**Kick-off: driverless pallet vehicle with a powered roller deck**

We integrate conveyor lines for factories and warehouses. Customers want pallets moved between lines without a fork truck, so we need our own automated guided vehicle with a roller conveyor on top. We expect to build 60 a year. It is a middle-priced product: cost matters, but downtime at a customer costs us more.

**Load and stations**
- It carries one wooden pallet of up to 500 kg, 730 mm wide and 800 mm long, with two or three runners along the direction of transfer.
- Pallets enter and leave at either end. Station rollers have their tops 543 mm above the floor and run at 0.24 m/s.
- A pallet must stay aboard in an emergency stop, and also if it arrives at full transfer speed and the controls fail to slow it.

**Travel**
- At least 1 m/s fully loaded, on dry indoor floors with ramps of up to 5 % and steps of up to 4 mm.
- It must turn round in a crossing 1.8 m wide. It reverses only to leave stations, and may do that slowly.
- It has to detect people and stop for them, in line with ISO 3691-4.
- Staff must be able to push it clear when it has tripped or has no power.

**Size and supply**
- At most 1450 mm long, 1450 mm wide and 1100 mm high over everything, and 320 kg empty, so that our lifting gear can take it.
- 48 V on board, for an 8-hour shift. Charging at stations is allowed.

**People**
- A standing operator needs a screen, an emergency stop and start controls. People will lean on whatever carries these, so allow for a 300 N pull at its top.
- Fuses must be reachable without stripping the vehicle.

Processes and suppliers are open.

---

**What the brief sets**

I start with a mass budget of 250 kg. The parts add up to about 280 kg, so I size travel for 780 kg. Starting up a 5 % ramp at 0.5 m/s² takes 383 N for the slope, 390 N for acceleration and about 155 N of rolling resistance at 2 %: 930 N. The other hard case is a 500 kg pallet running into its stop at 0.24 m/s, which is 14.4 J.

**1. Turning within 1.8 m: drive wheels at mid-length**

Two driven wheels stand on the cross centre line, with a castor near each corner. The furthest point of the bumper is then 802 mm from the centre, a circle of 1.60 m. Driving at one end would save two castors. With the axle 400 mm behind the middle, however, the far corner swings at about 1.15 m, a circle of 2.3 m.

**2. Keeping the drive wheels on the floor: sprung carriers**

At the foot of a 5 % ramp the middle of the 889 mm castor base hangs 11.1 mm above the floor, so rigid wheels would lose contact. Each wheel has 15 mm of travel each way on two size 20 profile rails.

- Two springs of 7.9 N/mm, compressed 55 mm, give 870 N. With the carrier's own weight, each wheel presses with 1005 N.
- At the ramp foot this falls by 11.1 × 15.8 = 175 N to 830 N. At a friction of 0.6 both wheels grip with 995 N, against 930 N needed.
- On the crest they press with 2 × 1180 = 2360 N. The empty vehicle weighs about 2750 N, so about 400 N stays on the castors. That is why the springs are long and soft.

A rocker joining wheels and castors would let payload add grip, but it needs heavy pivoted arms that carry the loaded vehicle. I accept grip that doesn't grow with load, in return for a drive module built on the bench.

**3. Travel drive**

930 N on two wheels of 200 mm is 47 N m each. A 750 W servo motor with a 25:1 planetary reducer gives 54 N m continuously and 135 N m at peak. At 120 rpm the vehicle runs at 1.26 m/s. The reducer's own bearings carry the wheel, and a spring-applied brake holds it.

The tyre's middle is 53 mm outside the middle of the carrier plate, on which the upper stop bears. If the castors lift and a wheel takes half the loaded weight, 3830 N, each of its two carriages sees at least 100 N m. That must be checked against the chosen carriage's moment rating.

**4. Moving the pallet: nine rollers, one motor**

Rollers of 76.1 mm stand 127 mm apart, ten pitches of 08B chain. Once aboard, an 800 mm pallet lies on at least six. Short chain loops link roller to roller, each wrapping half a sprocket. Rollers with built-in motors would remove the chains but need nine motors and their drivers.

At 0.3 m/s² and 6 % rolling resistance the pallet needs (150 + 294) N × 0.038 m = 17 N m. The 200 W gear motor gives 29 N m, and 45 N m at peak. The peak pulls the first chain with 1380 N, against a strength of 18 kN. At 60 rpm the deck matches the stations' 0.24 m/s. The motor runs both ways, so pallets can enter and leave at either end.

**5. Keeping the pallet aboard: a rising bar at each end**

Braking the rollers alone relies on wood gripping steel, and an emergency stop can reach 1205 / 780 = 1.5 m/s². I don't trust that friction. A 720 mm bar therefore rises between the last two rollers at each end, wide enough to meet two runners or three. It stands 45 mm above the rollers. Lowered, bar and buffer leave 4.5 mm to each roller.

With 6 mm of give, 14.4 J makes a peak of 4800 N. Two 20 mm shafts take it 100 mm above their bushes: 2400 × 100 / 785 = 306 MPa, so they are hardened shafting. If the controls fail, though, the rollers drive on with up to 45 / 0.038 = 1180 N. That raises the peak to about 6100 N and the shafts to 390 MPa, which must be checked against their steel's yield strength before release. A self-locking 200 N actuator lifts about 2.8 kg through 75 mm in 1.7 s.

**6. The operator's place: a tower outside the left wall**

The side walls are 100 mm wide on top, too narrow for a 166 × 120 mm screen. A tower hung on the frame and deck outside the left wall has room for it, an emergency stop and two start buttons, on a sloping desk 805 to 955 mm above the floor. Its outer rear corner is 800 mm from the vehicle's centre, so the bare tower doesn't enlarge the turning circle. Its contact edge, 22 mm deep like the bumpers', reaches 800 + 22 = 822 mm, a circle of 1.64 m. A 300 N pull at the top, 545 mm above the lower studs, loads the two upper M6 screws with 300 × 545 / 170 = 960 N together.

**7. Seeing and touching people**

A laser scanner looks out of a slot round the front, with a field of up to 1.5 m ahead of the bumper. From 1.26 m/s, grip alone stops the loaded vehicle in about 0.5 m on the level and about 0.75 m down a 5 % ramp, before response time. A field of 1 m would leave only 0.25 m, or 0.2 s, for response and the scanner's tolerance; 1.5 m leaves 0.75 m, or 0.6 s. The price is that the vehicle halts for people further off, and loaded stops measured down a ramp must still confirm the length. Reversing, and docking with the field drawn in, are held to 0.08 m/s. At 0.1 m/s the contact edges' 10 mm of overtravel would just cover an estimated 9 mm on the level: 6 mm of response and 3 mm of braking. Down a ramp braking takes half as much again, 4.5 mm, and that is too far; 0.08 m/s needs at most 0.8 × 10.5 = 8.4 mm. Loaded stops down a ramp must still confirm the response time in that sum. The rear corners and the tower swing unseen, so a turn may move them no faster than that, and the tower has a contact edge of its own round its three free sides, just under the service door. The mode selector is on the desk, because on the tower's front its 24 mm knob would stand further out than that edge. Half a turn on the spot then takes π × 0.82 / 0.08 = 32 s. A second scanner would allow faster reversing, which the brief doesn't ask for.

**8. Power and cables**

A 48 V, 40 Ah pack slides into the rear bay. Contact bars in a window of the rear cover allow charging at stations. The three main fuses stand behind a hatch of their own. Power runs mainly on the right and signals on the left. The travel motors' cables hang in free loops for the suspension. A spring-return selector releases the brakes, from a service pack if the battery is flat.

**Making 60 a year**

No part justifies its own mould or die at this volume.

- **Frame:** sawn S235 tube, mostly 40 mm square, on a 4 mm laser-cut base plate, welded and powder coated. Closed tubes need vent holes.
- **Drive module:** laser-cut S235 plate with sawn blocks. Rail seats, and the reducer's bore in each carrier, are milled because they set alignment.
- **Covers and tower:** mostly 1.5 mm DC01, laser cut, bent at an inner radius equal to the thickness except at the large rounded corners, and coated white.
- **Deck:** 3 mm S355 channels, notched so that each roller lifts out.
- **Rollers:** sawn tube with turned, welded ends.
- **Guides:** routed HDPE. Slots let it move 2 mm each way at the end screws, enough for about 20 K.
- **Bought:** gear motors, wheels, castors, rails, bearings, chains, actuators, battery and controls.

**Assembly and service**

1. Weld and coat the frame; fit the castors.
2. Build the drive module, lower it onto two pins, bolt it, then shim its arms to the frame.
3. Fit battery, fuses, electrics plate, scanner, conveyor motor and stop actuators.
4. Build the deck, lower it on, close and tension the drive chain, and fit the stop bars.
5. Fit side covers, guides, end covers and bumpers.
6. Hang the tower on its studs, screw it on and wire it.

**Check against the brief**

| Target | Verdict |
|---|---|
| 500 kg pallet, 730 × 800 mm | Met in size: 740 mm between guides, 847 mm between raised stops; full-load test to follow |
| Rollers at 543 mm, 0.24 m/s | Met: axles at 505 mm + radius 38 mm = 543 mm; 0.24 m/s at 60 rpm |
| Pallet stays aboard | Shafts sized for 4800 N; their strength at 6100 N, with the rollers still driving, to be checked; strike to be tested |
| 1 m/s loaded | Met: 1.26 m/s at rated motor speed |
| 5 % ramp | To be tested: by calculation 995 N of grip for 930 N, and dust or a soft spring can use up the 7 % to spare. If they do, it must start more gently: 0.3 m/s² needs about 770 N |
| 4 mm steps | To be tested; they need a run-up of about 0.3 m/s, which reversing and docking at 0.08 m/s don't give; whether grip alone lifts the castors over has to be worked out |
| 1.8 m crossing | Met: 1.64 m, at the tower's contact edge |
| 1450 × 1450 × 1100 mm | Met: 1304 long, 1299 wide, 970 high |
| 320 kg empty | About 280 kg; to be weighed |
| 48 V, 8 h | Voltage met. 1.92 kWh allows a mean of 240 W; shift to be tested, probably with charging at stations |
| ISO 3691-4 | To be assessed; loaded stops down a ramp must still confirm the scanner's 1.5 m field, and the scanner can't see the rear corners as they swing |
| Pushed when dead | Provided for; to be tested |
| 300 N at the tower | Fixings sized for it; to be tested. About 140 N already starts to rock the empty vehicle on its springs, by an estimated 1 degree at most |
| Fuses reachable | Met for the three main fuses, behind six hatch screws; missed for the distribution block's fused outlets, which sit under the deck: their fuses must move behind the hatch too before release |
| Middle price | Not costed |

Some changes due before release aren't in the model yet. The distribution block's fuses are still under the deck. Three holders fill the fuse shelf, so a wider one has to be worked out, with the drivers' cables led to it and back past the rear stop's actuator.

The main service weakness is the one-piece side skins. Changing a tyre means removing bumpers, guide and skin, and on the left the tower too. A roller is screwed to both deck channels, so it needs both sides stripped, tower included. The battery comes out only with the rear bumper and cover off. Since downtime costs more than parts, all this stays open: each skin needs a removable panel at its wheel, and quicker ways to the battery and the axle screws have to be worked out before release.

design.py (build123d, millimetres) builds the pieces and their assembly, and ends with product, the parts list, where each made piece names the folder of its shop programs. Its other words: bodies: what moves as one, the first standing still; joins: how the copies of a body hold; joints: a tree, each at 0 in the pose drawn; stops: copies that meet at the end of a range; couples: gears, screws, belts and cables; rolls: how it runs on the floor; springs: their two ends; cables: drawn only; order: each copy with the way it comes from, and how far; show: about six seconds of the product at work; along: threaded on before the wire is fixed; carries: the load of its use; yearly: how many are made in a year; spec: the ratings, loads, sizes and flows of such a product; drives: what moves each axis; tools: tool points with their payload. Part 1 of 4:

FILE: design.py
"""Roller conveyor AGV: differential drive, nine chain-driven rollers, 500 kg payload."""

import functools
import math

from build123d import *


# x runs across to the right, y to the rear, z up. Threads are drawn at their major diameter.

# ---- Body
HALF_W, HALF_L = 500, 630
CORNER = 60
WALL_TOP = 600
DECK_X = 400  # inner face of a side wall
MOUTH_Z = 450  # top of the end covers
LEDGE = 60
SEAM_X, SEAM = 342, 2
SLOT_LOW, SLOT_HIGH, SLOT_Y = 232, 292, 470
SKIN = 1.5  # cover sheet; every sheet is bent at an inner radius of its thickness
FOLD = 2 * SKIN
CAP_T = 3
TOP_Y = HALF_L - CORNER - 2  # the wall's top flange ends here, and the corner cap begins
HEM_X, HEM_Y = 432, 395  # flange under the base plate
HEM_SCREWS = [(442, y) for y in (-320, -140, 140, 320)]
LOW_SCREW_X, LOW_SCREW_Z, COVER_HOLE = 305, 88, 5  # M4, with play for the welded lugs
SLOT_SCREW_X, SLOT_SCREW_Z = 250, 277
LEDGE_SCREWS_X, LEDGE_SCREW_Y = (-290, 0, 290), 590
WINDOW_X, WINDOW_Z = 198, 354
WINDOW_W, WINDOW_H, WINDOW_STUDS = 55, 85, 76
WINDOW_STUDS_AT = [(s * WINDOW_X + k * WINDOW_STUDS / 2, WINDOW_Z) for s in (-1, 1) for k in (-1, 1)]
PANEL_HOLE = 22.3  # IEC 60947-5-1 control
POCKET_AT, POCKET_W, POCKET_H, POCKET_DEPTH, POCKET_STEP = (290, 315), 76, 230, 36, 75  # keeps the rear controls behind the bumper's band
HATCH_Z, HATCH_W, HATCH_H = 295, 240, 250  # to the fuses, in the rear cover
WALL_CONTROL_X = 476
WALL_CONTROLS_Y = (-300, -450, -405, -355)  # lamp, reset button, brake release, conveyor jog

# ---- Guides and bumpers
GUIDE_L, GUIDE_TOP, GUIDE_LOW = 1220, 625, 561
GUIDE_IN, GUIDE_OUT, GUIDE_FLARE, GUIDE_LEAD = 370, 440, 20, 250
GUIDE_EDGE = 2
GUIDE_SCREWS = [(420, y) for y in (-555, -190.5, 190.5, 555)]
GUIDE_BORE, GUIDE_SINK, GUIDE_CREEP = 19, 8, 4  # slots let the polyethylene grow with heat
SLEEVE_D, SLEEVE_HOLE = 10, 10.2  # sleeves under M6 screws, as wide as their heads
WASHERS = {5: (10, 5.3, 1), 6: (12, 6.4, 1.6), 8: (16, 8.4, 1.6), 10: (20, 10.5, 2), 12: (24, 13, 2.5)}  # ISO 7089
WASHER_T = {d: sizes[2] for d, sizes in WASHERS.items()}
EYES_Y, EYE_Z, EYE_HOLE = (-545, 0, 545), 576, 20  # light barriers
FLANK_STEP, FLANK_HOLE = 56, 8  # a small hole on each side of the end windows
PARK_Y, PARK_Z, PARK_HOLE = 410, 554, 10  # two more beams, under the guides and just inside the load stops
LINK_Y, LINK_Z, LINK_HOLES = 580, 497, 32  # optical station links
BUMPER_END = 400  # y at which a bumper ends on the side
BUMPER_T, BUMPER_IN = 3, 40
BAND_OUT, BAND_H = 4, 38  # nothing rigid stands further out at either end
EDGE_OUT, EDGE_TOP = 22, 68
BUMPER_SCREWS = [(-478, -520), (-250, -608), (0, -608), (250, -608), (478, -520)]
EDGE_LEAD_X, EDGE_LEAD_Z = 276, 48
LEAD_HOLE = 12  # for a grommet

# ---- Tower
TOWER_IN, TOWER_OUT = -442, -755
TOWER_FRONT, TOWER_REAR = -125, 265
TOWER_SHOULDER, TOWER_TOP, TOWER_R = 805, 955, 30
DESK_ANGLE = 56
TOWER_WAIST, TOWER_LOW, TOWER_HEEL, FOOT_T = 495, 285, 60, 2  # sloped foot
TOWER_EDGE_LOW, TOWER_EDGE_H, TOWER_EDGE_IN = 498, 45, -505  # contact edge, between the foot and the door
TOWER_LEAD, LEAD_SINK = (167.5, 520), 3  # y, z of its lead, and the room for the grommet's flange
TOWER_Y = (TOWER_FRONT + TOWER_REAR) / 2
TOWER_FIXING_Y, TOWER_SCREW_Z, TOWER_HOLE = (-63.5, 190.5), 580, 8  # two screws above, two studs on the top rail below
RIB_H, RIB_W, RIB_T, PLUG_HOLE = 40, 25, 3, 30  # an angle behind each row; plugged holes to the studs' nuts
GROMMET_Y, GROMMET_Z, GROMMET_HOLE = 40, 362, 40
WALL_WAY_Y, WALL_WAY = -25, 20  # cable hole in the wall top under the tower
DOOR_Z, DOOR_W, DOOR_H, DOOR_LAP = 722, 340, 354, 22
DOOR_SCREWS, HATCH_SCREWS = [[(u * (w / 2 - 10), v * (h / 2 - 10)) for u in (-1, 1) for v in (-1, 0, 1)] for w, h in ((DOOR_W, DOOR_H), (HATCH_W, HATCH_H))]
SCREEN_AT, SCREEN_W, SCREEN_H, SCREEN_RIM = (80, 100), 166, 120, 6  # on the desk: y, and up the slope
STOP_AT, KEY_AT, SELECTOR_AT, BUTTONS_AT = (220, 140), (220, 75), (-73, 34), [(-73, 118), (-73, 76)]
FITTING_Z, SOCKETS_X, SOCKET_STEP = 705, -600, 100  # nothing on the tower's ends may stand out as far as its contact edge
SLITS_X, SLITS_Z, SLIT_L, SLIT_W = -645, (917, 935), 166, 3
SOUNDER_AT, RADIO_AT, BOX_STUDS = (-650, 870), (-640, 850), 110  # x, z on the tower's ends
JUNCTION_AT = (-620, 620)
AERIAL_AT = (-680, 150)

# ---- Roller deck
ROLLERS, PITCH, ROLLER_Z = 9, 127, 505
ROLLER_D, ROLLER_WALL, ROLLER_HALF = 76.1, 2, 403
ROLLERS_Y = [(k - ROLLERS // 2) * PITCH for k in range(ROLLERS)]
SCALLOP_D, COMB_LOW = 88, 474
WEB_X, CHANNEL_T, CHANNEL_HALF = 450.5, 3, 605  # inner face of a deck channel
CHANNEL_TOP = WALL_TOP - 2 * SKIN
CHANNEL_IN, CHANNEL_FOOT_Y, CHANNEL_NOTCH = 408, 560, 76
DECK_BOLTS_Y, SOCKET_HOLE = (-500, -160, 160, 500), 20
AXLE_D, AXLE_TAP, AXLE_HOLE = 15, 20, 8.5  # M8 at both ends
BEARING_D, BEARING_W, BEARING_X = 35, 11, 440  # 6202-2RS; x of its outer face
CLIP_GROOVE, CLIP_W = 14.3, 1.1  # DIN 471 15 x 1
CLIP_X = BEARING_X + 0.3  # float for the welded roller's length
SPIGOT_D, SPIGOT_L, RIM_T, CUP_D, HUB_BORE = 72.9, 5, 2, 44, 30  # roller heads and cups
TUBE_SEAT, TUBE_SEAT_L = SPIGOT_D + 0.1, SPIGOT_L + 1  # bored in each end of the tube
HUB_D = 50  # ISO 606 allows 50.8 beside 16 teeth
CHAIN_PITCH, CHAIN_ROLLER, CHAIN_PLATE = 12.7, 8.51, 11.8  # ISO 606 08B-1
TEETH, TOOTH_W, TIP_D = 16, 7.2, 70
PITCH_R = CHAIN_PITCH / 2 / math.sin(math.pi / TEETH)
ROWS_X = (417, 436)  # the two chain rows in the left wall
DRIVE_SPAN, DRIVE_TILT = 13 * CHAIN_PITCH, 180 / TEETH  # last roller to the conveyor motor
CONVEYOR_Y = ROLLERS_Y[-1] + DRIVE_SPAN * math.sin(math.radians(DRIVE_TILT))
CONVEYOR_Z = ROLLER_Z - DRIVE_SPAN * math.cos(math.radians(DRIVE_TILT))
CONVEYOR_X, GEARHEAD_W, CONVEYOR_PCD, CONVEYOR_PILOT = -385, 60, 70, 50
TENSION, TENSION_SCREWS = 8, [(x, y) for x in (-20, 20) for y in (-48, 48)]  # beside the motor, away from sprocket and chain
SILL_T, SILL_IN, SILL_OUT, SILL_LIP, SILL_TAB = 3, 563, 622, 472, 480
SILL_SCREWS = [(y, 468) for y in (579, 595)]  # y, z
TRAY_Z, TRAY_X, TRAY_Y, TRAY_WING, TRAY_LIP = 437, 404, 562, 402, 27
SHIELD_FOOT, SHIELD_TOP, SHIELD_SCREWS = 380, 490, [(-390, y) for y in (-508, -254, 0, 254, 508)]
TRAY_SCREWS = [(y, 454) for y in (-381, -127, 127, 381)]

# ---- Frame
BASE_Z, BASE_T = 26, 4
FLOOR = BASE_Z + BASE_T
SKIN_LOW = BASE_Z + SKIN
TUBE, TUBE_R, THIN_WALL, THICK_WALL = 40, 4, 2, 3
FRAME_X, FRAME_Y, FRAME_TOP = 475, 3.5 * PITCH, 430
BEAM_HALF = FRAME_X - TUBE / 2
STOP_BEAM_W, RAIL_HALF = 60, 560
WELL_X, WELL_Y = 334, 103  # open to the side, so that wheel and gear motor come out there
BASE_WINDOWS = [(-425, 420, 310), (0, 540, 330), (420, 340, 280)]  # y, width, length
VENT = 4.5
CASTOR_X, CASTOR_H, CASTOR_D, CASTOR_TRAIL, CASTOR_T = 345, 155, 125, 38, 4
CASTOR_HOLES = [(x, y) for x in (-40, 40) for y in (-30, 30)]  # plate 100 x 85
CASTOR_ROOM, PAD_T = 210, 8
BEAM_Z = CASTOR_H + PAD_T + TUBE / 2
BEAM_TOP = BEAM_Z + TUBE / 2
LOW_RAIL_Z = 190
LUG_W, LUG_T, SLOT_LUG_LOW = 30, 4, 170
MOTOR_PLATE_T = 6
TOWER_STUD_Z, TOWER_STUD_L = FRAME_TOP - TUBE / 2, 20
TOWER_SCREWS, TOWER_STUDS = [[(y, z) for y in TOWER_FIXING_Y] for z in (TOWER_SCREW_Z, TOWER_STUD_Z)]
SCANNER_Y, SCANNER_W, SCANNER_HOLES = -560, 76, 56
BRACKET_T, BRACKET_SCREW_X, BRACKET_SCREW_Z = 3, 35, 179
BRACKET_Y = -FRAME_Y - TUBE / 2 - PAD_T

# ---- Drive module
WHEEL_D, WHEEL_W, WHEEL_X = 200, 50, 400
AXLE_Z = WHEEL_D / 2
WHEEL_PCD, WHEEL_SPIGOT, WHEEL_WEB = 63, 40, 12
TRAVEL = 15  # suspension, each way; the foot and the crest of a 5 % ramp take 11.1
PLATE_T, UPRIGHT_X, MODULE_TOP = 10, 313, 215  # x of the outer face
RAIL_Y, RAIL_Z, RAIL_L, RAIL_W, RAIL_PITCH, RAIL_SEAT = 105, 125, 160, 20, 60, 1  # size 20 profile rail
CARRIAGE_H, CARRIAGE_HOLES = 30, [(y, z) for y in (-16, 16) for z in (-18, 18)]
CARRIER_X = UPRIGHT_X - RAIL_SEAT + CARRIAGE_H  # inner face
CARRIER_TOP = 180
REDUCER_X = CARRIER_X + PLATE_T
REDUCER_D, REDUCER_BODY, REDUCER_FLANGE, REDUCER_PCD, HUB_FACE = 110, 104, 146, 128, 32
SPRING_X, SPRING_Y, SPRING_LOW = 329, 160, 75
SPRING_D, SPRING_WIRE, SPRING_COILS, SPRING_FITTED, SPRING_FREE = 28, 3.8, 19, 110, 165
BLOCK_W, BLOCK_H, BLOCK_SCREWS, BLOCK_TAP = 52, 25, 36, 14
ROD_D, ROD_FOOT, ROD_HEAD = 16, 18, 20  # M12 at both ends
LIMIT_H, LIMIT_DEPTH = 20, 40
CROSS_T, CROSS_Y, CROSS_FOOT, CROSS_LIP = 4, 200, 240, 165
MODULE_BOLT_Y, MODULE_HOLE = 223, 10
MODULE_BOLTS = [(x, MODULE_BOLT_Y) for x in (-275, -95, 95, 275)]
MODULE_PINS = [(x, MODULE_BOLT_Y) for x in (-185, 185)]  # in a hole and a slot, they square the axle to the frame
ARM_X, ARM_END, ARM_HOLE = 432, 450, 12  # the cross channels' arms carry the wheels' load to the low rails
ARM_GAP = 2  # between each arm and its lug; shimmed to suit once the module is in

# ---- Load stops
STOP_STROKE, BLADE_L, BLADE_W, BLADE_TOP = 75, 720, 30, 513  # lowered, the blade stays 5 over its bushes
BLADE_LOW = BLADE_TOP - TUBE
BUFFER_T = 12  # lowered, blade and buffer fill the gap between two rollers to 4.5 a side
BLADE_OFFSET = -BUFFER_T / 2  # from the middle of that gap, towards the mouth
TONGUE_W, TONGUE_T, TONGUE_WAY = 22, 5, 28
SHAFT_D, SHAFT_X, SHAFT_TAP, SHAFT_HOLE = 20, 200, 18, 20.25  # M8 in its top
BUSH_D, BUSH_L, BUSH_PCD, BUSH_FLANGE, BUSH_RIM, BUSH_SINK = 32, 80, 43, 54, 8, 5  # plain linear bush 20 with a middle flange
BUSH_FOOT, BUSH_PLAY = 42, 0.2  # its length under the flange, and the liners' play on the shaft
SHAFT_LOW = FRAME_TOP - BUSH_FOOT - STOP_STROKE
PIN_LOW, ACTUATOR_L, PIN_D, PIN_L, PIN_HOLE, PIN_WAY = 222, 180, 5, 20, 5.2, 10
PIN_HIGH = PIN_LOW + ACTUATOR_L

# ---- Electrics
PANEL_T, PANEL_X, PANEL_FRONT, PANEL_REAR = 3, 300, -260, 195
PANEL_TOP = MODULE_TOP + PANEL_T
PANEL_SCREWS = [(x, y) for x in (-287, 287) for y in (-178, 178)]
PANEL_WAY_X, PANEL_WAY_L, PANEL_WAY_W = 142, 130, 36  # motor cables
CONTROLLER_AT, CONTROLLER_HOLES = (-170, -190), [(x, y) for x in (-91, 91) for y in (-45, 45)]
BOARD_AT, BOARD_L, BOARD_W, BOARD_T, BOARD_LIFT = (20, -190), 150, 100, 1.6, 10
BOARD_HOLES = [(x, y) for x in (-70, 0, 70) for y in (-45, 45)]
BOARD_PLUGS = {"supply": (52, 39), "sensors": (22, 39), "safety": (-20, 39), "tower": (-48, 39),
               "controller": (-42, -39), "front stop": (20, -39), "rear stop": (50, -39)}
CONVERTER_AT, CONVERTER_HOLES = (195, -190), [(x, y) for x in (-74, 74) for y in (-35, 35)]
DRIVERS_AT, DRIVER_HOLES = [(155, -72), (-155, -72), (0, -72)], [(-65, 0), (65, 0)]
DIN_AT, DIN_L, DIN_HOLES = (-125, 110), 330, [(-158, 0), (158, 0)]  # IEC 60715 rail
RAIL_UNITS_X = (-230, -160, -100, -20)  # safety controller, brake module, input module, power terminals
CONTACTORS_AT, CONTACTOR_HOLES = [(x, 110) for x in (182, 125, 68)], [(0, -30), (0, 30)]
RESISTORS_AT, RESISTOR_HOLES = [(228, 100), (268, 100)], [(0, -48), (0, 48)]  # precharge, braking
SHELF_Z, SHELF_W, SHELF_END = 195, 124, 600  # carries the 48 V fuses behind the hatch
FUSES_AT, FUSE_HOLES = [(x, 540) for x in (38, -38, 0)], [(0, -48), (0, 48)]  # main, converter, charger
BATTERY_Y, BATTERY_W, BATTERY_L, BATTERY_H, BATTERY_SLEEVE = 420, 400, 330, 118, 12
BATTERY_SCREWS = [(x, y) for x in (-212, 212) for y in (-140, 140)]
BATTERY_EARS, STRIP_W, STRIP_PLAY, STRIP_NOSE, STRIP_FLARE = 452, 10, 0.5, 36, 14  # two flared strips lead the pack in by its ears
CHARGE_AT, CHARGE_L, CHARGE_H, CHARGE_T = (-225, 240), 200, 110, 15  # charging plate behind a window in the rear cover
CHARGE_STUDS = [(x, z) for x in (-90, 90) for z in (-42, 42)]
BAR_L, BAR_W, BAR_T, BAR_R, BAR_STEP, BAR_SINK, BAR_SCREWS, BAR_ROOM = 140, 30, 10, 6, 50, 5, 90, 8

SIDES = (-1, 1)
LOW = (Align.CENTER, Align.CENTER, Align.MIN)
HIGH = (Align.CENTER, Align.CENTER, Align.MAX)
DESK_RUN = (TOWER_TOP - TOWER_SHOULDER) / math.tan(math.radians(DESK_ANGLE))
DESK = Plane((TOWER_IN, 0, TOWER_SHOULDER), (0, 1, 0), Vector(0, 0, 1).rotate(Axis.Y, DESK_ANGLE))


# ---------------------------------------------------------------- Features used throughout

def rounded(corners):
    """Sketch of a polygon from (x, y) or (x, y, corner radius), anticlockwise."""
    with BuildSketch() as outline:
        Polygon(*[corner[:2] for corner in corners], align=None)
        for x, y, *radius in corners:
            if radius:
                fillet(outline.vertices().sort_by_distance((x, y, 0))[0], radius[0])
    return outline.sketch


def bent(path, t):
    """Section of bent sheet, t thick, that lies to the left of a path of (x, y) or (x, y, inner radius)."""
    points = [Vector(*p[:2]) for p in path]
    lefts = [(b - a).normalized().rotate(Axis.Z, 90) for a, b in zip(points, points[1:])]
    near, far = [], []
    for given, p, a, b in zip(path, points, lefts[:1] + lefts, lefts + lefts[-1:]):
        q, turn = p + (a + b) * (t / (1 + a.dot(b))), a.cross(b).Z
        r = given[2] if len(given) > 2 else t
        near.append((p.X, p.Y, r + t * (turn > 0)) if turn else (p.X, p.Y))
        far.append((q.X, q.Y, r + t * (turn < 0)) if turn else (q.X, q.Y))
    return rounded(near + far[::-1])


def across(x):
    """The plane at x, with y and z as its axes."""
    return Plane.YZ.offset(x)


def along(y):
    """The plane at y, with x and z as its axes."""
    return Plane.XZ.offset(-y)


def level(z):
    return Plane.XY.offset(z)


def holes(plane, spots, d, depth=6):
    """Holes of diameter d that reach depth to both sides of the plane."""
    with Locations(plane), Locations(*spots):
        Cylinder(d / 2, 2 * depth, mode=Mode.SUBTRACT)


def tapped(plane, spots, d, depth):
    """Blind threads into the face under the plane, drilled on at the core size."""
    core, run_on = TAP_DRILL[d], 3 * PITCHES[d]
    with Locations(plane), Locations(*spots):
        Cylinder(d / 2, depth, align=HIGH, mode=Mode.SUBTRACT)
        Cylinder(core / 2, depth + run_on, align=HIGH, mode=Mode.SUBTRACT)
        with Locations((0, 0, -depth - run_on)):
            Cone(0, core / 2, 0.3 * core, align=HIGH, mode=Mode.SUBTRACT)


def block(xs, ys, zs, mode=Mode.ADD):
    with Locations((min(xs), min(ys), min(zs))):
        Box(abs(xs[1] - xs[0]), abs(ys[1] - ys[0]), abs(zs[1] - zs[0]), align=Align.MIN, mode=mode)


def disc(d, z0, z1, at=(0, 0), mode=Mode.ADD):
    with Locations((*at, min(z0, z1))):
        Cylinder(d / 2, abs(z1 - z0), align=LOW, mode=mode)


def turned(profile):
    """Solid of revolution about z from (radius, z) or (radius, z, corner radius)."""
    with BuildPart() as part:
        with BuildSketch(Plane.XZ):
            add(rounded(profile))
        revolve(axis=Axis.Z)
    return part.part


def circle_of(count, d, start):
    return [tuple(Vector(d / 2, 0).rotate(Axis.Z, start + k * 360 / count))[:2] for k in range(count)]


def shifted(spots, by):
    return [(u + by[0], v + by[1]) for u, v in spots]


def pair(step, at=(0, 0)):
    return shifted([(-step / 2, 0), (step / 2, 0)], at)


PITCHES = {3: 0.5, 4: 0.7, 5: 0.8, 6: 1, 8: 1.25, 10: 1.5, 12: 1.75}
TAP_DRILL = {3: 2.5, 4: 3.3, 5: 4.2, 6: 5, 8: 6.8, 10: 8.5, 12: 10.2}
CLEAR = {3: 3.4, 4: 4.5, 5: 5.5, 6: 6.6, 8: 9}
CLINCH_HOLE = {4: 5.4, 5: 6.4, 6: 8.7}
STANDOFF_HOLE = 4.2
LEAD_IN = 0.5


# ---------------------------------------------------------------- Covers

@functools.cache
def make_right_skin():
    with BuildPart() as skin:
        with BuildSketch(level(SKIN_LOW)):
            add(bent([(SEAM_X, -HALF_L), (HALF_W, -HALF_L, CORNER - SKIN), (HALF_W, HALF_L, CORNER - SKIN), (SEAM_X, HALF_L)], SKIN))
        extrude(amount=WALL_TOP - FOLD - SKIN_LOW)
        with BuildSketch(Plane.XZ):  # wall top
            add(bent([(HALF_W, WALL_TOP - 10), (HALF_W, WALL_TOP), (DECK_X, WALL_TOP)], SKIN))
        extrude(amount=TOP_Y, both=True)
        with BuildSketch(Plane.XZ):  # flange under the base plate
            add(bent([(HEM_X, BASE_Z - SKIN), (HALF_W, BASE_Z - SKIN), (HALF_W, BASE_Z + 10)], SKIN))
        extrude(amount=HEM_Y, both=True)
        block((0, DECK_X), (-HALF_L, HALF_L), (MOUTH_Z - SKIN, WALL_TOP), Mode.SUBTRACT)  # deck mouths
        block((0, HALF_W), (-HALF_L, -SLOT_Y), (SLOT_LOW, SLOT_HIGH), Mode.SUBTRACT)  # scanner slot
        holes(level(WALL_TOP), GUIDE_SCREWS, CLEAR[6])
        holes(level(BASE_Z), HEM_SCREWS, COVER_HOLE)
    return skin.part


def make_left_skin():
    with BuildPart() as skin:
        add(make_right_skin().mirror(Plane.YZ))
        holes(level(WALL_TOP), [(-WALL_CONTROL_X, y) for y in WALL_CONTROLS_Y], PANEL_HOLE)
        holes(level(WALL_TOP), [(-WALL_CONTROL_X, WALL_WAY_Y)], WALL_WAY)
        holes(across(-HALF_W), TOWER_SCREWS + TOWER_STUDS, TOWER_HOLE)
        holes(across(-HALF_W), [(GROMMET_Y, GROMMET_Z)], GROMMET_HOLE + 10)
    return skin.part


def make_corner_cap():
    """Its origin is the body's sharp corner, at half its thickness."""
    with BuildPart() as cap:
        with BuildSketch():
            add(rounded([(DECK_X - HALF_W, TOP_Y - HALF_L), (0, TOP_Y - HALF_L), (0, 0, CORNER), (DECK_X - HALF_W, 0)]))
        extrude(amount=CAP_T / 2, both=True)
    return cap.part


def slot_plan():
    """What a side skin encloses of the scanner slot."""
    x, y = HALF_W - SKIN, SKIN - HALF_L
    return rounded([(SEAM_X, y), (x, y, CORNER - SKIN), (x, SKIN - SLOT_Y), (SEAM_X, SKIN - SLOT_Y)])


def make_right_slot_liner():
    with BuildPart() as liner:
        with BuildSketch(across(SEAM_X)):
            add(bent([(-SLOT_Y, SLOT_HIGH), (-SLOT_Y, SLOT_LOW), (-HALF_L, SLOT_LOW)], SKIN))
        extrude(amount=HALF_W - SEAM_X)
        extrude(slot_plan(), amount=WALL_TOP, mode=Mode.INTERSECT)
    return liner.part


def make_left_slot_liner():
    with BuildPart() as liner:
        add(make_right_slot_liner().mirror(Plane.YZ))
    return liner.part


def make_slot_ceiling():
    with BuildPart() as ceiling:
        extrude(slot_plan(), amount=SKIN / 2, both=True)
    return ceiling.part


def make_chain_guard():
    """The scalloped inner face of a side wall. With the guide off, it slides in over the sills and bares the chains."""
    with BuildPart() as guard:
        with BuildSketch(Plane.XZ):
            add(bent([(GUIDE_OUT, WALL_TOP - SKIN), (DECK_X, WALL_TOP - SKIN), (DECK_X, MOUTH_Z)], SKIN))
        extrude(amount=TOP_Y - SEAM, both=True)
        block((DECK_X, DECK_X + SKIN), (SEAM - HALF_L, HALF_L - SEAM), (MOUTH_Z, WALL_TOP - SKIN - FOLD))
        with BuildSketch(across(DECK_X)):
            with Locations(*[(y, ROLLER_Z) for y in ROLLERS_Y]):
                Circle(SCALLOP_D / 2)
                Rectangle(SCALLOP_D, SCALLOP_D, align=(Align.CENTER, Align.MAX))
            with Locations((0, COMB_LOW)):
                Rectangle(2 * (SILL_IN + SILL_T + 1), SCALLOP_D, align=(Align.CENTER, Align.MAX))
        extrude(amount=SKIN, mode=Mode.SUBTRACT)
        holes(across(DECK_X), [(y, EYE_Z) for y in EYES_Y], EYE_HOLE)
        holes(across(DECK_X), pair(2 * PARK_Y, (0, PARK_Z)), PARK_HOLE)
        holes(across(DECK_X), [(s * LINK_Y, LINK_Z + k * LINK_HOLES / 2) for s in SIDES for k in SIDES], CLEAR[3])
        holes(across(DECK_X), [(s * LINK_Y, LINK_Z) for s in SIDES], LEAD_HOLE + 8)
        holes(level(WALL_TOP), GUIDE_SCREWS, CLEAR[6])
    return guard.part


def make_lower_cover():
    with BuildPart() as cover:
        with BuildSketch(Plane.YZ):
            add(bent([(-SLOT_Y, SLOT_HIGH - SEAM), (-SLOT_Y, SLOT_LOW), (-HALF_L, SLOT_LOW), (-HALF_L, SKIN_LOW)], SKIN))
        extrude(amount=SEAM_X - SEAM, both=True)
        with BuildSketch(level(SLOT_LOW)), Locations((0, SCANNER_Y)):
            RectangleRounded(SCANNER_W + 6, SCANNER_W + 6, 9)
        extrude(amount=-SKIN, mode=Mode.SUBTRACT)
        holes(along(-SLOT_Y), pair(2 * SLOT_SCREW_X, (0, SLOT_SCREW_Z)), COVER_HOLE)
        holes(along(-HALF_L), pair(2 * LOW_SCREW_X, (0, LOW_SCREW_Z)), COVER_HOLE)
        holes(along(-HALF_L), [(EDGE_LEAD_X, EDGE_LEAD_Z)], LEAD_HOLE)
    return cover.part


def ledge_and_windows(end):
    """What the front and rear covers share: the ledge's wings, its screw holes and two sensor windows."""
    block((-SEAM_X, SEAM_X), (end * (HALF_L - LEDGE), end * (HALF_L - 2 * FOLD)), (MOUTH_Z - SKIN, MOUTH_Z))
    for s in SIDES:
        block((s * SEAM_X, s * (DECK_X - 0.5)), (end * (HALF_L - LEDGE), end * HALF_L), (MOUTH_Z - SKIN, MOUTH_Z))
    holes(level(MOUTH_Z), [(x, end * LEDGE_SCREW_Y) for x in LEDGE_SCREWS_X], CLEAR[5])
    with Locations(along(end * HALF_L)), Locations(*pair(2 * WINDOW_X, (0, WINDOW_Z))):
        Box(WINDOW_W + 1, WINDOW_H + 1, 4 * SKIN, mode=Mode.SUBTRACT)
    holes(along(end * HALF_L), WINDOW_STUDS_AT, 4)


def make_upper_cover():
    tab_y = -SLOT_Y - SKIN
    with BuildPart() as cover:
        with BuildSketch(Plane.YZ):
            add(bent([(LEDGE - HALF_L, MOUTH_Z), (-HALF_L, MOUTH_Z), (-HALF_L, SLOT_HIGH), (tab_y - SKIN, SLOT_HIGH)], SKIN))
        extrude(amount=SEAM_X - SEAM, both=True)
        with BuildSketch(*[across(s * SLOT_SCREW_X) for s in SIDES]):  # tabs on the slot's back wall
            add(bent([(tab_y - 10, SLOT_HIGH), (tab_y, SLOT_HIGH), (tab_y, SLOT_SCREW_Z - 10)], SKIN))
        extrude(amount=LUG_W / 2, both=True)
        holes(along(tab_y), pair(2 * SLOT_SCREW_X, (0, SLOT_SCREW_Z)), COVER_HOLE)
        ledge_and_windows(-1)
    return cover.part


def make_rear_cover():
    with BuildPart() as cover:
        with BuildSketch(Plane.YZ):
            add(bent([(HALF_L, SKIN_LOW), (HALF_L, MOUTH_Z), (HALF_L - LEDGE, MOUTH_Z)], SKIN))
        extrude(amount=SEAM_X - SEAM, both=True)
        ledge_and_windows(1)
        with BuildSketch(along(HALF_L)):
            with Locations(CHARGE_AT):
                RectangleRounded(BAR_L + 2 * BAR_ROOM, BAR_STEP + BAR_W + 2 * BAR_ROOM, BAR_R + BAR_ROOM)
            with Locations((0, HATCH_Z)):
                RectangleRounded(HATCH_W - 2 * DOOR_LAP, HATCH_H - 2 * DOOR_LAP, 10)
            with Locations(POCKET_AT):
                RectangleRounded(POCKET_W, POCKET_H, 3)
        extrude(amount=SKIN, mode=Mode.SUBTRACT)
        holes(along(HALF_L), shifted(CHARGE_STUDS, CHARGE_AT), 5)
        holes(along(HALF_L), shifted(HATCH_SCREWS, (0, HATCH_Z)), CLINCH_HOLE[4])
        holes(along(HALF_L), pair(2 * LOW_SCREW_X, (0, LOW_SCREW_Z)), COVER_HOLE)
        holes(along(HALF_L), [(-EDGE_LEAD_X, EDGE_LEAD_Z)], LEAD_HOLE)
    return cover.part


def lid(width, height, screws):
    with BuildPart() as sheet:
        with BuildSketch():
            RectangleRounded(width, height, 8)
        extrude(amount=SKIN)
        holes(Plane.XY, screws, CLEAR[4])
    return sheet.part


def make_fuse_hatch():
    return lid(HATCH_W, HATCH_H, HATCH_SCREWS)


POCKET_HOLES = [(0, k * POCKET_STEP) for k in (-1, 0, 1)]


def make_switch_pocket():
    """A pan behind the rear cover; z = 0 is the face that its three controls sit on."""
    rim = POCKET_DEPTH - SKIN
    with BuildPart() as pocket:
        for plane, span, length in ((Plane.XZ, POCKET_W, POCKET_H), (Plane.YZ, POCKET_H, POCKET_W)):
            with BuildSketch(plane):
                add(bent([(span / 2, rim), (span / 2, 0), (-span / 2, 0), (-span / 2, rim)], SKIN))
            extrude(amount=length / 2 - FOLD, both=True)
        holes(Plane.XY, POCKET_HOLES, PANEL_HOLE)
    return pocket.part


GUIDE_PLAN = [(GUIDE_OUT, -GUIDE_L / 2), (GUIDE_OUT, GUIDE_L / 2), (GUIDE_IN + GUIDE_FLARE, GUIDE_L / 2),
              (GUIDE_IN, GUIDE_L / 2 - GUIDE_LEAD), (GUIDE_IN, GUIDE_LEAD - GUIDE_L / 2), (GUIDE_IN + GUIDE_FLARE, -GUIDE_L / 2)]

FLANK_HOLES = [spot for y in EYES_Y if y for spot in pair(FLANK_STEP, (y, EYE_Z))]


def make_guide():
    with BuildPart() as guide:
        with BuildSketch(level(GUIDE_LOW)):
            add(rounded(GUIDE_PLAN))
        extrude(amount=GUIDE_TOP - GUIDE_LOW)
        chamfer(guide.edges().group_by(Axis.Z)[-1], GUIDE_EDGE)
        block((DECK_X, GUIDE_OUT), (-HALF_L, HALF_L), (GUIDE_LOW, WALL_TOP), Mode.SUBTRACT)  # rebate for the wall
        for width, depth in ((GUIDE_BORE, GUIDE_SINK), (SLEEVE_HOLE, GUIDE_TOP - WALL_TOP)):
            with BuildSketch(level(GUIDE_TOP)), Locations(*GUIDE_SCREWS):
                SlotCenterToCenter(GUIDE_CREEP, width, rotation=90)
            extrude(amount=-depth, mode=Mode.SUBTRACT)
        holes(across(DECK_X), [(y, EYE_Z) for y in EYES_Y], EYE_HOLE, 40)
        holes(across(DECK_X), FLANK_HOLES, FLANK_HOLE, 40)
    return guide.part


# ---------------------------------------------------------------- Bumpers

def bumper_path(out, radius):
    """Round the front of the body, out from its skin."""
    x, y = HALF_W + out, -HALF_L - out
    return [(-x, -BUMPER_END), (-x, y, radius), (x, y, radius), (x, -BUMPER_END)]


def make_bumper_plate():
    with BuildPart() as plate:
        with BuildSketch(level(BASE_Z)):
            add(bent(bumper_path(BAND_OUT, CORNER - BUMPER_IN), BAND_OUT + BUMPER_IN))
        extrude(amount=-BUMPER_T)
        holes(level(BASE_Z), BUMPER_SCREWS, COVER_HOLE)
    return plate.part


def make_bumper_band():
    with BuildPart() as band:
        with BuildSketch(level(BASE_Z)):
            add(bent(bumper_path(BAND_OUT, CORNER + BAND_OUT - BUMPER_T), BUMPER_T))
        extrude(amount=BAND_H)
        holes(along(-HALF_L), [(EDGE_LEAD_X, EDGE_LEAD_Z)], LEAD_HOLE + 8)
    return band.part


def make_safety_edge():
    """Rubber switching profile: a contact lobe over a lip that covers the plate's edge."""
    foot, waist = BASE_Z - BUMPER_T, BASE_Z + 14
    path = bumper_path(0, CORNER)
    with BuildPart() as edge:
        with BuildLine(mode=Mode.PRIVATE) as run:
            FilletPolyline(*[p[:2] for p in path], radius=CORNER)
        with BuildSketch(Plane((-HALF_W, -BUMPER_END, 0), (-1, 0, 0), (0, 1, 0))):
            add(rounded([(BAND_OUT, foot), (EDGE_OUT - 2, foot, 4), (EDGE_OUT - 2, waist - 2, 4), (EDGE_OUT - 10, waist - 2), (EDGE_OUT - 10, waist + 1),
                         (EDGE_OUT, waist + 1, 8), (EDGE_OUT, EDGE_TOP, 12), (BAND_OUT, EDGE_TOP)]))
        sweep(path=run.wire())
    return edge.part


# ---------------------------------------------------------------- Tower

HOOD_PATH = [(TOWER_IN, WALL_TOP), (TOWER_IN, TOWER_SHOULDER), (TOWER_IN - DESK_RUN, TOWER_TOP), (TOWER_OUT, TOWER_TOP, TOWER_R - SKIN), (TOWER_OUT, TOWER_WAIST)]
FOOT_PATH = [(TOWER_OUT, TOWER_WAIST), (-HALF_W - TOWER_HEEL, TOWER_LOW), (-HALF_W, TOWER_LOW), (-HALF_W, WALL_TOP)]
TOWER_INSIDE = TOWER_REAR - TOWER_FRONT - 2 * SKIN
DOOR = Plane((TOWER_OUT, TOWER_Y, DOOR_Z), (0, -1, 0), (-1, 0, 0))
FOOT_RUN = Vector(-HALF_W - TOWER_HEEL - TOWER_OUT, 0, TOWER_LOW - TOWER_WAIST + SKIN)
SLOPE = Plane(Vector(-HALF_W - TOWER_HEEL, 0, TOWER_LOW) + FOOT_RUN * ((TOWER_STUD_Z - TOWER_LOW) / FOOT_RUN.Z), (0, 1, 0), FOOT_RUN.rotate(Axis.Y, 90))  # level with the studs
PLUGS_AT = [(y, 0) for y in TOWER_FIXING_Y]


def make_tower_hood():
    with BuildPart() as hood:
        with BuildSketch(along(TOWER_Y)):
            add(bent(HOOD_PATH, SKIN))
        extrude(amount=TOWER_INSIDE / 2, both=True)
        with BuildSketch(DESK), Locations(SCREEN_AT):
            Rectangle(SCREEN_W - 2 * SCREEN_RIM, SCREEN_H - 2 * SCREEN_RIM)
        extrude(amount=-SKIN, mode=Mode.SUBTRACT)
        holes(DESK, [STOP_AT, KEY_AT, SELECTOR_AT, *BUTTONS_AT], PANEL_HOLE)
        holes(across(TOWER_OUT), [TOWER_LEAD], LEAD_HOLE)
        holes(level(TOWER_TOP), [AERIAL_AT], PANEL_HOLE)
        with BuildSketch(DOOR):  # service opening
            RectangleRounded(DOOR_W - 2 * DOOR_LAP, DOOR_H - 2 * DOOR_LAP, 10)
        extrude(amount=-SKIN, mode=Mode.SUBTRACT)
        holes(DOOR, DOOR_SCREWS, CLINCH_HOLE[4])
    return hood.part


def make_tower_foot():
    with BuildPart() as foot:
        with BuildSketch(along(TOWER_Y)):
            add(bent([(TOWER_OUT, TOWER_WAIST - SKIN), *FOOT_PATH[1:]], FOOT_T))
        extrude(amount=TOWER_INSIDE / 2, both=True)
        holes(across(-HALF_W), TOWER_SCREWS + TOWER_STUDS, TOWER_HOLE)
        holes(across(-HALF_W), [(GROMMET_Y, GROMMET_Z)], GROMMET_HOLE)
        holes(SLOPE, PLUGS_AT, PLUG_HOLE)
    return foot.part


def make_tower_rib():
    """It leads a row of fixings into the tower's ends; x = 0 lies on the foot, and z = 0 is the row."""
    with BuildPart() as rib:
        with BuildSketch(along(TOWER_Y)):
            add(bent([(0, -RIB_H / 2), (0, RIB_H / 2), (-RIB_W, RIB_H / 2)], RIB_T))
        extrude(amount=TOWER_INSIDE / 2, both=True)
        holes(Plane.YZ, [(y, 0) for y in TOWER_FIXING_Y], TOWER_HOLE)
    return rib.part


def tower_outline():
    (a, shoulder, ridge, crown, waist), (_, heel, toe, b) = HOOD_PATH, FOOT_PATH
    return rounded([a, (*shoulder, FOLD), (*ridge, FOLD), (*crown[:2], TOWER_R), (TOWER_OUT, TOWER_WAIST - SKIN), (*heel, 2 * FOOT_T), (*toe, 2 * FOOT_T), b])


def make_tower_front():
    with BuildPart() as end:
        with BuildSketch(along(TOWER_FRONT)):
            add(tower_outline())
            with Locations(*[(SLITS_X, z) for z in SLITS_Z]):
                SlotOverall(SLIT_L, SLIT_W, mode=Mode.SUBTRACT)
        extrude(amount=-SKIN)
        holes(along(TOWER_FRONT), [(SOCKETS_X + k * SOCKET_STEP, FITTING_Z) for k in SIDES], PANEL_HOLE)
        holes(along(TOWER_FRONT), pair(BOX_STUDS, SOUNDER_AT), 4)
    return end.part


def make_tower_rear():
    with BuildPart() as end:
        with BuildSketch(along(TOWER_REAR)):
            add(tower_outline())
            with Locations(*[(SLITS_X, z) for z in SLITS_Z]):
                SlotOverall(SLIT_L, SLIT_W, mode=Mode.SUBTRACT)
        extrude(amount=SKIN)
        holes(along(TOWER_REAR), pair(BOX_STUDS, RADIO_AT) + pair(BOX_STUDS, JUNCTION_AT), 4)
    return end.part


def make_tower_door():
    return lid(DOOR_W, DOOR_H, DOOR_SCREWS)


def make_tower_edge():
    """Rubber switching profile round the tower's three free sides."""
    out, front, rear = TOWER_OUT - EDGE_OUT, TOWER_FRONT - EDGE_OUT, TOWER_REAR + EDGE_OUT
    with BuildPart() as edge:
        with BuildSketch(level(TOWER_EDGE_LOW)):
            add(rounded([(TOWER_EDGE_IN, rear), (out, rear, EDGE_OUT), (out, front, EDGE_OUT), (TOWER_EDGE_IN, front),
                         (TOWER_EDGE_IN, TOWER_FRONT), (TOWER_OUT, TOWER_FRONT), (TOWER_OUT, TOWER_REAR), (TOWER_EDGE_IN, TOWER_REAR)]))
        extrude(amount=TOWER_EDGE_H)
        holes(across(TOWER_OUT), [TOWER_LEAD], LEAD_HOLE + 8, LEAD_SINK)
    return edge.part


# ---------------------------------------------------------------- Welded frame

def make_base_plate():
    with BuildPart() as plate:
        with BuildSketch(level(BASE_Z)):
            RectangleRounded(2 * (HALF_W - FOLD - 0.5), 2 * (HALF_L - SEAM), CORNER - FOLD)
            with GridLocations(2 * CASTOR_X, 2 * FRAME_Y, 2, 2):
                Circle(CASTOR_ROOM / 2, mode=Mode.SUBTRACT)
            with Locations(*pair(2 * HALF_W)):
                RectangleRounded(2 * (HALF_W - WELL_X), 2 * WELL_Y, 10, mode=Mode.SUBTRACT)
            for y, width, length in BASE_WINDOWS:
                with Locations((0, y)):
                    RectangleRounded(width, length, 40, mode=Mode.SUBTRACT)
            with GridLocations(2 * LOW_SCREW_X, 2 * (HALF_L - SKIN), 2, 2):  # notches that locate the cover lugs
                Rectangle(LUG_W, 2 * LUG_T, mode=Mode.SUBTRACT)
        extrude(amount=BASE_T)
        holes(level(FLOOR), [(s * x, s * y) for s in SIDES for x, y in MODULE_BOLTS], CLEAR[8])
        holes(level(FLOOR), MODULE_PINS, PIN_D)
        holes(level(FLOOR), [(s * x, s * y) for s in SIDES for x, y in HEM_SCREWS + BUMPER_SCREWS], 4)
        holes(level(FLOOR), shifted(BATTERY_SCREWS, (0, BATTERY_Y)), CLINCH_HOLE[6])
    return plate.part


def box_tube(length, width, wall):
    """Hollow section along x, TUBE high."""
    with BuildPart() as tube:
        with BuildSketch(Plane.YZ):
            RectangleRounded(width, TUBE, TUBE_R)
            RectangleRounded(width - 2 * wall, TUBE - 2 * wall, TUBE_R - wall, mode=Mode.SUBTRACT)
        extrude(amount=length / 2, both=True)
    return tube.part


POST_L, LOW_RAIL_L = FRAME_TOP - TUBE - FLOOR, 2 * FRAME_Y - TUBE


def make_post():
    with BuildPart() as post:
        add(box_tube(POST_L, TUBE, THIN_WALL))
        holes(level(TUBE / 2), [(POST_L / 4, 0)], VENT)
    return post.part


def make_low_rail():
    with BuildPart() as rail:
        add(box_tube(LOW_RAIL_L, TUBE, THIN_WALL))
        holes(level(TUBE / 2), [(0, 0)], VENT)
    return rail.part


def make_top_rail():
    with BuildPart() as rail:
        add(box_tube(2 * RAIL_HALF, TUBE, THIN_WALL))
        holes(level(TUBE / 2), [(y, 0) for y in DECK_BOLTS_Y], CLEAR[8])
        holes(level(-TUBE / 2), [(y, 0) for y in DECK_BOLTS_Y], SOCKET_HOLE)  # the nuts clamp the upper wall alone
    return rail.part


def make_castor_beam():
    with BuildPart() as beam:
        add(box_tube(2 * BEAM_HALF, TUBE, THICK_WALL))
        holes(level(TUBE / 2), [(BEAM_HALF / 4, 0)], VENT)
    return beam.part


BUSH_SEAT = BUSH_D + 0.04  # bored through both walls in one set-up, so that the bushes stand parallel
SHAFTS_AT, BUSH_SCREWS = pair(2 * SHAFT_X, (0, BLADE_OFFSET)), circle_of(4, BUSH_PCD, 45)
BUSH_SPOTS = [spot for place in SHAFTS_AT for spot in shifted(BUSH_SCREWS, place)]
PIN_WAY_Z = PIN_HIGH - FRAME_TOP + TUBE / 2
BRACKET_SCREWS = pair(2 * BRACKET_SCREW_X, (0, BRACKET_SCREW_Z))


def make_stop_beam():
    with BuildPart() as beam:
        add(box_tube(2 * BEAM_HALF, STOP_BEAM_W, THICK_WALL))
        holes(Plane.XY, SHAFTS_AT, BUSH_SEAT, TUBE)
        holes(level(TUBE / 2), BUSH_SPOTS, 5)
        holes(Plane.XY, [(0, 0)], TONGUE_WAY, TUBE)
        holes(Plane.XZ, [(0, PIN_WAY_Z)], PIN_WAY, STOP_BEAM_W)  # for the actuator's upper pin
    return beam.part


def tapped_pad(length, width, radius, spots, d):
    with BuildPart() as pad:
        with BuildSketch():
            RectangleRounded(length, width, radius)
        extrude(amount=PAD_T)
        holes(Plane.XY, spots, d, PAD_T)
    return pad.part


def make_scanner_pad():
    return tapped_pad(2 * BRACKET_SCREW_X + 24, 24, 4, pair(2 * BRACKET_SCREW_X), 5)


def make_castor_pad():
    return tapped_pad(106, 90, 8, CASTOR_HOLES, 8)


def lug(height, t, hole):
    """Upright flat with its hole at the origin, height above its foot."""
    with BuildPart() as flat:
        with BuildSketch(Plane.XZ):
            add(rounded([(-LUG_W / 2, -height), (LUG_W / 2, -height), (LUG_W / 2, 12, 6), (-LUG_W / 2, 12, 6)]))
            Circle(hole / 2, mode=Mode.SUBTRACT)
        extrude(amount=t / 2, both=True)
    return flat.part


def make_cover_lug():
    return lug(LOW_SCREW_Z - BASE_Z, LUG_T, 4)


def make_slot_lug():
    return lug(SLOT_SCREW_Z - SLOT_LUG_LOW, LUG_T, 4)


def make_arm_lug():
    return lug(BEAM_HALF - ARM_X, PLATE_T, 10)


def make_actuator_lug():
    return lug(PIN_LOW - BEAM_TOP, TONGUE_T, PIN_HOLE)


FUSE_SPOTS = [spot for place in FUSES_AT for spot in shifted(FUSE_HOLES, place)]


def make_fuse_shelf():
    root = FRAME_Y + TUBE / 2
    with BuildPart() as shelf:
        with BuildSketch():
            add(rounded([(-SHELF_W / 2, root), (SHELF_W / 2, root), (SHELF_W / 2, SHELF_END, 6), (-SHELF_W / 2, SHELF_END, 6)]))
        extrude(amount=-LUG_T)
        holes(Plane.XY, FUSE_SPOTS, 4)
    return shelf.part


def make_battery_strip():
    """x = 0 is the edge that guides, y = 0 the middle of the pack."""
    rear = BATTERY_L / 2
    with BuildPart() as strip:
        with BuildSketch():
            add(rounded([(0, -rear, 2), (STRIP_W, -rear, 2), (STRIP_W, rear - STRIP_NOSE, 20), (STRIP_FLARE + 5, rear + STRIP_NOSE, 2), (STRIP_FLARE, rear + STRIP_NOSE, 2), (0, rear, 20)]))
        extrude(amount=BASE_T / 2, both=True)
    return strip.part


CONVEYOR = Pos(CONVEYOR_X, CONVEYOR_Y, CONVEYOR_Z) * Rot(DRIVE_TILT, 0, 0) * Rot(0, -90, 0)  # z along the shaft, x towards the roller
CONVEYOR_SCREWS = circle_of(4, CONVEYOR_PCD, 45)


def make_motor_plate():
    back, under, reach, depth = FRAME_Y + STOP_BEAM_W / 2, FRAME_TOP - TUBE, 66, 54
    with BuildPart() as plate:
        with BuildSketch(across(CONVEYOR_X)):
            add(rounded([(back - 45, under), (back - 45, under - 20, 10), (CONVEYOR_Y - reach, CONVEYOR_Z - depth, 10), (CONVEYOR_Y + reach, CONVEYOR_Z - depth, 10),
                         (CONVEYOR_Y + reach, under, 10), (back + 25, FRAME_TOP - 8, 10), (back, FRAME_TOP - 8), (back, under)]))
        extrude(amount=MOTOR_PLATE_T)
        with BuildSketch(Plane(CONVEYOR)):  # window for the gear motor, and slots that set the chain's slack
            RectangleRounded(GEARHEAD_W + TENSION + 2, GEARHEAD_W + 3, 5)
            with Locations(*TENSION_SCREWS):
                SlotCenterToCenter(TENSION, CLEAR[6])
        extrude(amount=-MOTOR_PLATE_T, mode=Mode.SUBTRACT)
    return plate.part


def make_gearhead_plate():
    """It slides on the motor plate, and is clamped from the motor's side."""
    with BuildPart() as plate:
        with BuildSketch():
            RectangleRounded(GEARHEAD_W + TENSION, 116, 6)
            Circle(CONVEYOR_PILOT / 2 + 0.15, mode=Mode.SUBTRACT)
        extrude(amount=MOTOR_PLATE_T)
        holes(Plane.XY, CONVEYOR_SCREWS, CLEAR[5])
        holes(Plane.XY, TENSION_SCREWS, 6)
    return plate.part


SCANNER_SCREWS = [(x * SCANNER_HOLES / 2, SCANNER_Y + y * SCANNER_HOLES / 2) for x in SIDES for y in SIDES]


def make_scanner_bracket():
    with BuildPart() as bracket:
        with BuildSketch(Plane.YZ):
            add(bent([(BRACKET_Y, BRACKET_SCREW_Z - 11), (BRACKET_Y, BEAM_TOP), (SCANNER_Y - SCANNER_W / 2 - 2, BEAM_TOP)], BRACKET_T))
        extrude(amount=BRACKET_SCREW_X + 12, both=True)
        with BuildSketch(along(BRACKET_Y)), Locations(*BRACKET_SCREWS):  # slots to level it
            SlotCenterToCenter(3, CLEAR[5], rotation=90)
        extrude(amount=BRACKET_T, mode=Mode.SUBTRACT)
        holes(level(BEAM_TOP), SCANNER_SCREWS, CLEAR[5])
    return bracket.part


# ---------------------------------------------------------------- Drive module

SPRING_TOP = SPRING_LOW + SPRING_FITTED
RAIL_SCREWS = [(s * RAIL_Y, RAIL_Z + k * RAIL_PITCH) for s in SIDES for k in (-1, 0, 1)]
UPPER_SCREWS = [spot for s in SIDES for spot in pair(BLOCK_SCREWS, (s * SPRING_Y, SPRING_TOP + BLOCK_H / 2))]
LOWER_SCREWS = [spot for s in SIDES for spot in pair(BLOCK_SCREWS, (s * SPRING_Y, SPRING_LOW - BLOCK_H / 2))]
LIMIT_SCREWS = pair(BLOCK_SCREWS, (0, CARRIER_TOP + TRAVEL + LIMIT_H / 2))
CARRIAGE_SCREWS = [spot for s in SIDES for spot in shifted(CARRIAGE_HOLES, (s * RAIL_Y, RAIL_Z))]
REDUCER_SCREWS = circle_of(8, REDUCER_PCD, 22.5)
WHEEL_SCREWS = circle_of(6, WHEEL_PCD, 0)
RAIL_GROOVE, CARRIER_BORE, CARRIAGE_SINK = RAIL_W + 0.1, REDUCER_D + 0.1, 5

def make_upright():
    with BuildPart() as upright:
        with BuildSketch(Plane.YZ):
            with Locations((0, FLOOR)):
                Rectangle(2 * (CROSS_Y - CROSS_T), MODULE_TOP - FLOOR, align=(Align.CENTER, Align.MIN))
            with Locations((0, AXLE_Z + TRAVEL)):  # way for the gear motor
                Circle(REDUCER_D / 2 + 7, mode=Mode.SUBTRACT)
                Rectangle(REDUCER_D + 14, AXLE_Z, align=(Align.CENTER, Align.MAX), mode=Mode.SUBTRACT)
            with Locations(*pair(2 * SPRING_Y - 6, (0, AXLE_Z + 5))):
                RectangleRounded(50, 110, 15, mode=Mode.SUBTRACT)
        extrude(amount=-PLATE_T)
        for s in SIDES:
            block((-RAIL_SEAT, 0), (s * RAIL_Y - RAIL_GROOVE / 2, s * RAIL_Y + RAIL_GROOVE / 2), (FLOOR, MODULE_TOP), Mode.SUBTRACT)
        holes(Plane.YZ, RAIL_SCREWS, 5, PLATE_T)
        holes(Plane.YZ, UPPER_SCREWS + LIMIT_SCREWS, CLEAR[8], PLATE_T)
    return upright.part


def make_cross_channel():
    low, high, knee = FLOOR + 4 * CROSS_T, MODULE_TOP - 3 * CROSS_T, UPRIGHT_X + 5
    arm = [(UPRIGHT_X - PLATE_T, low), (knee, low, 4), (knee + 12, 135, 20), (ARM_END, 2 * LOW_RAIL_Z - high, 6), (ARM_END, high, 6), (UPRIGHT_X - PLATE_T, high)]
    with BuildPart() as channel:
        with BuildSketch(Plane.YZ):
            add(bent([(CROSS_FOOT, FLOOR + CROSS_T), (CROSS_Y, FLOOR + CROSS_T), (CROSS_Y, MODULE_TOP), (CROSS_LIP, MODULE_TOP)], CROSS_T))
        extrude(amount=UPRIGHT_X - PLATE_T, both=True)
        with BuildSketch(along(CROSS_Y)):
            add(rounded(arm))
            mirror(about=Plane.YZ)
        extrude(amount=CROSS_T)
        holes(along(CROSS_Y), pair(2 * ARM_X, (0, LOW_RAIL_Z)), ARM_HOLE)
        with BuildSketch(along(CROSS_Y)), Locations((0, (FLOOR + MODULE_TOP) / 2)), GridLocations(190, 1, 3, 1):
            RectangleRounded(160, 125, 25)
        extrude(amount=CROSS_T, mode=Mode.SUBTRACT)
        holes(level(FLOOR), MODULE_BOLTS, MODULE_HOLE)
        holes(level(FLOOR), MODULE_PINS[:1], PIN_HOLE)
        with BuildSketch(level(FLOOR)), Locations(MODULE_PINS[1]):
            SlotCenterToCenter(3, PIN_HOLE)
        extrude(amount=CROSS_T, mode=Mode.SUBTRACT)
        holes(level(MODULE_TOP), [(x, y) for x, y in PANEL_SCREWS if y > 0], 4)
    return channel.part


def make_carrier():
    ear, cheek, low = SPRING_Y + BLOCK_W / 2 + 4, RAIL_Y + 27, SPRING_LOW - BLOCK_H
    half = [(35, AXLE_Z - 75, 20), (70, low, 10), (ear, low, 4), (ear, SPRING_LOW, 4), (cheek, SPRING_LOW, 6), (cheek, RAIL_Z + 32, 10), (40, CARRIER_TOP, 10)]
    with BuildPart() as carrier:
        with BuildSketch(Plane.YZ):
            add(rounded(half + [(-y, z, r) for y, z, r in reversed(half)]))
        extrude(amount=PLATE_T)
        with Locations(across(PLATE_T)):
            with Locations((0, AXLE_Z)):
                CounterSinkHole(CARRIER_BORE / 2, CARRIER_BORE / 2 + LEAD_IN, counter_sink_angle=90)
            with Locations(*CARRIAGE_SCREWS):
                CounterBoreHole(CLEAR[5] / 2, 5, CARRIAGE_SINK)
        holes(Plane.YZ, shifted(REDUCER_SCREWS, (0, AXLE_Z)), 8, PLATE_T)
        holes(Plane.YZ, LOWER_SCREWS, CLEAR[8], PLATE_T)
    return carrier.part


UPPER_DEPTH, LOWER_DEPTH, ROD_HOLE = 32, 28, ROD_D + 1


def screwed_block(depth, height):
    """Bar that is screwed on by its face at x = 0."""
    with BuildPart() as bar:
        block((0, depth), (-BLOCK_W / 2, BLOCK_W / 2), (0, height))
        tapped(Plane((0, 0, height / 2), (0, 1, 0), (-1, 0, 0)), pair(BLOCK_SCREWS), 8, BLOCK_TAP)
    return bar.part


def make_upper_block():
    with BuildPart() as bar:
        add(screwed_block(UPPER_DEPTH, BLOCK_H))
        with Locations(Plane((SPRING_X - UPRIGHT_X, 0, 0), z_dir=(0, 0, -1))):
            CounterSinkHole(ROD_HOLE / 2, ROD_HOLE / 2 + LEAD_IN, counter_sink_angle=90)
    return bar.part


def make_lower_block():
    with BuildPart() as bar:
        add(screwed_block(LOWER_DEPTH, BLOCK_H))
        holes(Plane.XY, [(CARRIER_X - SPRING_X, 0)], 12, BLOCK_H)
    return bar.part


def make_limit_block():
    return screwed_block(LIMIT_DEPTH, LIMIT_H)


ROD_L = SPRING_FITTED + BLOCK_H + TRAVEL  # between its shoulders
RELIEF_D, RELIEF_W, ROD_CHAMFER = 9.4, 3, 1.3


def make_spring_rod():
    end = lambda z, way, length: [(ROD_D / 2, z - way * 0.5), (ROD_D / 2 - 0.5, z), (RELIEF_D / 2, z), (RELIEF_D / 2, z + way * RELIEF_W), (6, z + way * RELIEF_W),
                                  (6, z + way * (length - ROD_CHAMFER)), (6 - ROD_CHAMFER, z + way * length), (0, z + way * length)]
    return turned(end(0, -1, ROD_FOOT)[::-1] + end(ROD_L, 1, ROD_HEAD))


def make_spring():
    """7.9 N/mm, and 435 N as fitted; drawn as the room that its coils take"""
    with BuildPart() as spring:
        disc(SPRING_D, 0, SPRING_FITTED)
        disc(SPRING_D - 2 * SPRING_WIRE, 0, SPRING_FITTED, mode=Mode.SUBTRACT)
    return spring.part


# ---------------------------------------------------------------- Deck

SILL_Z = MOUTH_Z - SKIN - SILL_T
EYE_SEAT, PARK_SEAT = 18.5, 12.5  # M18 and M12 barrels


def make_deck_channel():
    outer = WEB_X + CHANNEL_T
    with BuildPart() as channel:
        with BuildSketch(Plane.XZ):
            add(bent([(outer, FRAME_TOP + 2 * CHANNEL_T), (outer, CHANNEL_TOP), (CHANNEL_IN, CHANNEL_TOP)], CHANNEL_T))
        extrude(amount=CHANNEL_HALF, both=True)
        with BuildSketch(Plane.XZ):  # foot on the top rail
            add(bent([(WEB_X, FRAME_TOP + 20), (WEB_X, FRAME_TOP), (FRAME_X + TUBE / 2, FRAME_TOP)], CHANNEL_T))
        extrude(amount=CHANNEL_FOOT_Y, both=True)
        for y in ROLLERS_Y:  # each roller lifts out through the top flange
            block((CHANNEL_IN, outer), (y - CHANNEL_NOTCH / 2, y + CHANNEL_NOTCH / 2), (CHANNEL_TOP - 2 * CHANNEL_T, CHANNEL_TOP), Mode.SUBTRACT)
        web = across(WEB_X)
        holes(web, [(y, ROLLER_Z) for y in ROLLERS_Y], AXLE_HOLE)
        holes(web, [(y, EYE_Z) for y in EYES_Y], EYE_SEAT)
        holes(web, pair(2 * PARK_Y, (0, PARK_Z)), PARK_SEAT)
        holes(web, pair(2 * LINK_Y, (0, LINK_Z)), LEAD_HOLE)
        holes(web, TRAY_SCREWS + [(s * y, z) for s in SIDES for y, z in SILL_SCREWS], CLEAR[5])
        holes(web, [(-y, z) for y, z in TOWER_SCREWS], CLINCH_HOLE[6])
        holes(level(CHANNEL_TOP), GUIDE_SCREWS, CLINCH_HOLE[6])
        holes(level(FRAME_TOP), [(FRAME_X, y) for y in DECK_BOLTS_Y], CLEAR[8])
    return channel.part


def make_sill():
    with BuildPart() as sill:
        with BuildSketch(Plane.YZ):
            add(bent([(SILL_IN, SILL_LIP), (SILL_IN, SILL_Z), (SILL_OUT, SILL_Z)], SILL_T))
        extrude(amount=DECK_X - SEAM, both=True)
        with BuildSketch(along(CHANNEL_HALF)):
            add(bent([(-WEB_X, SILL_TAB), (-WEB_X, SILL_Z), (WEB_X, SILL_Z), (WEB_X, SILL_TAB)], SILL_T))
        extrude(amount=CHANNEL_HALF - SILL_IN - 2 * SILL_T)
        holes(Plane.YZ, SILL_SCREWS, CLINCH_HOLE[5], WEB_X)
        holes(level(SILL_Z), [(x, LEDGE_SCREW_Y) for x in LEDGE_SCREWS_X], CLINCH_HOLE[5])
    return sill.part
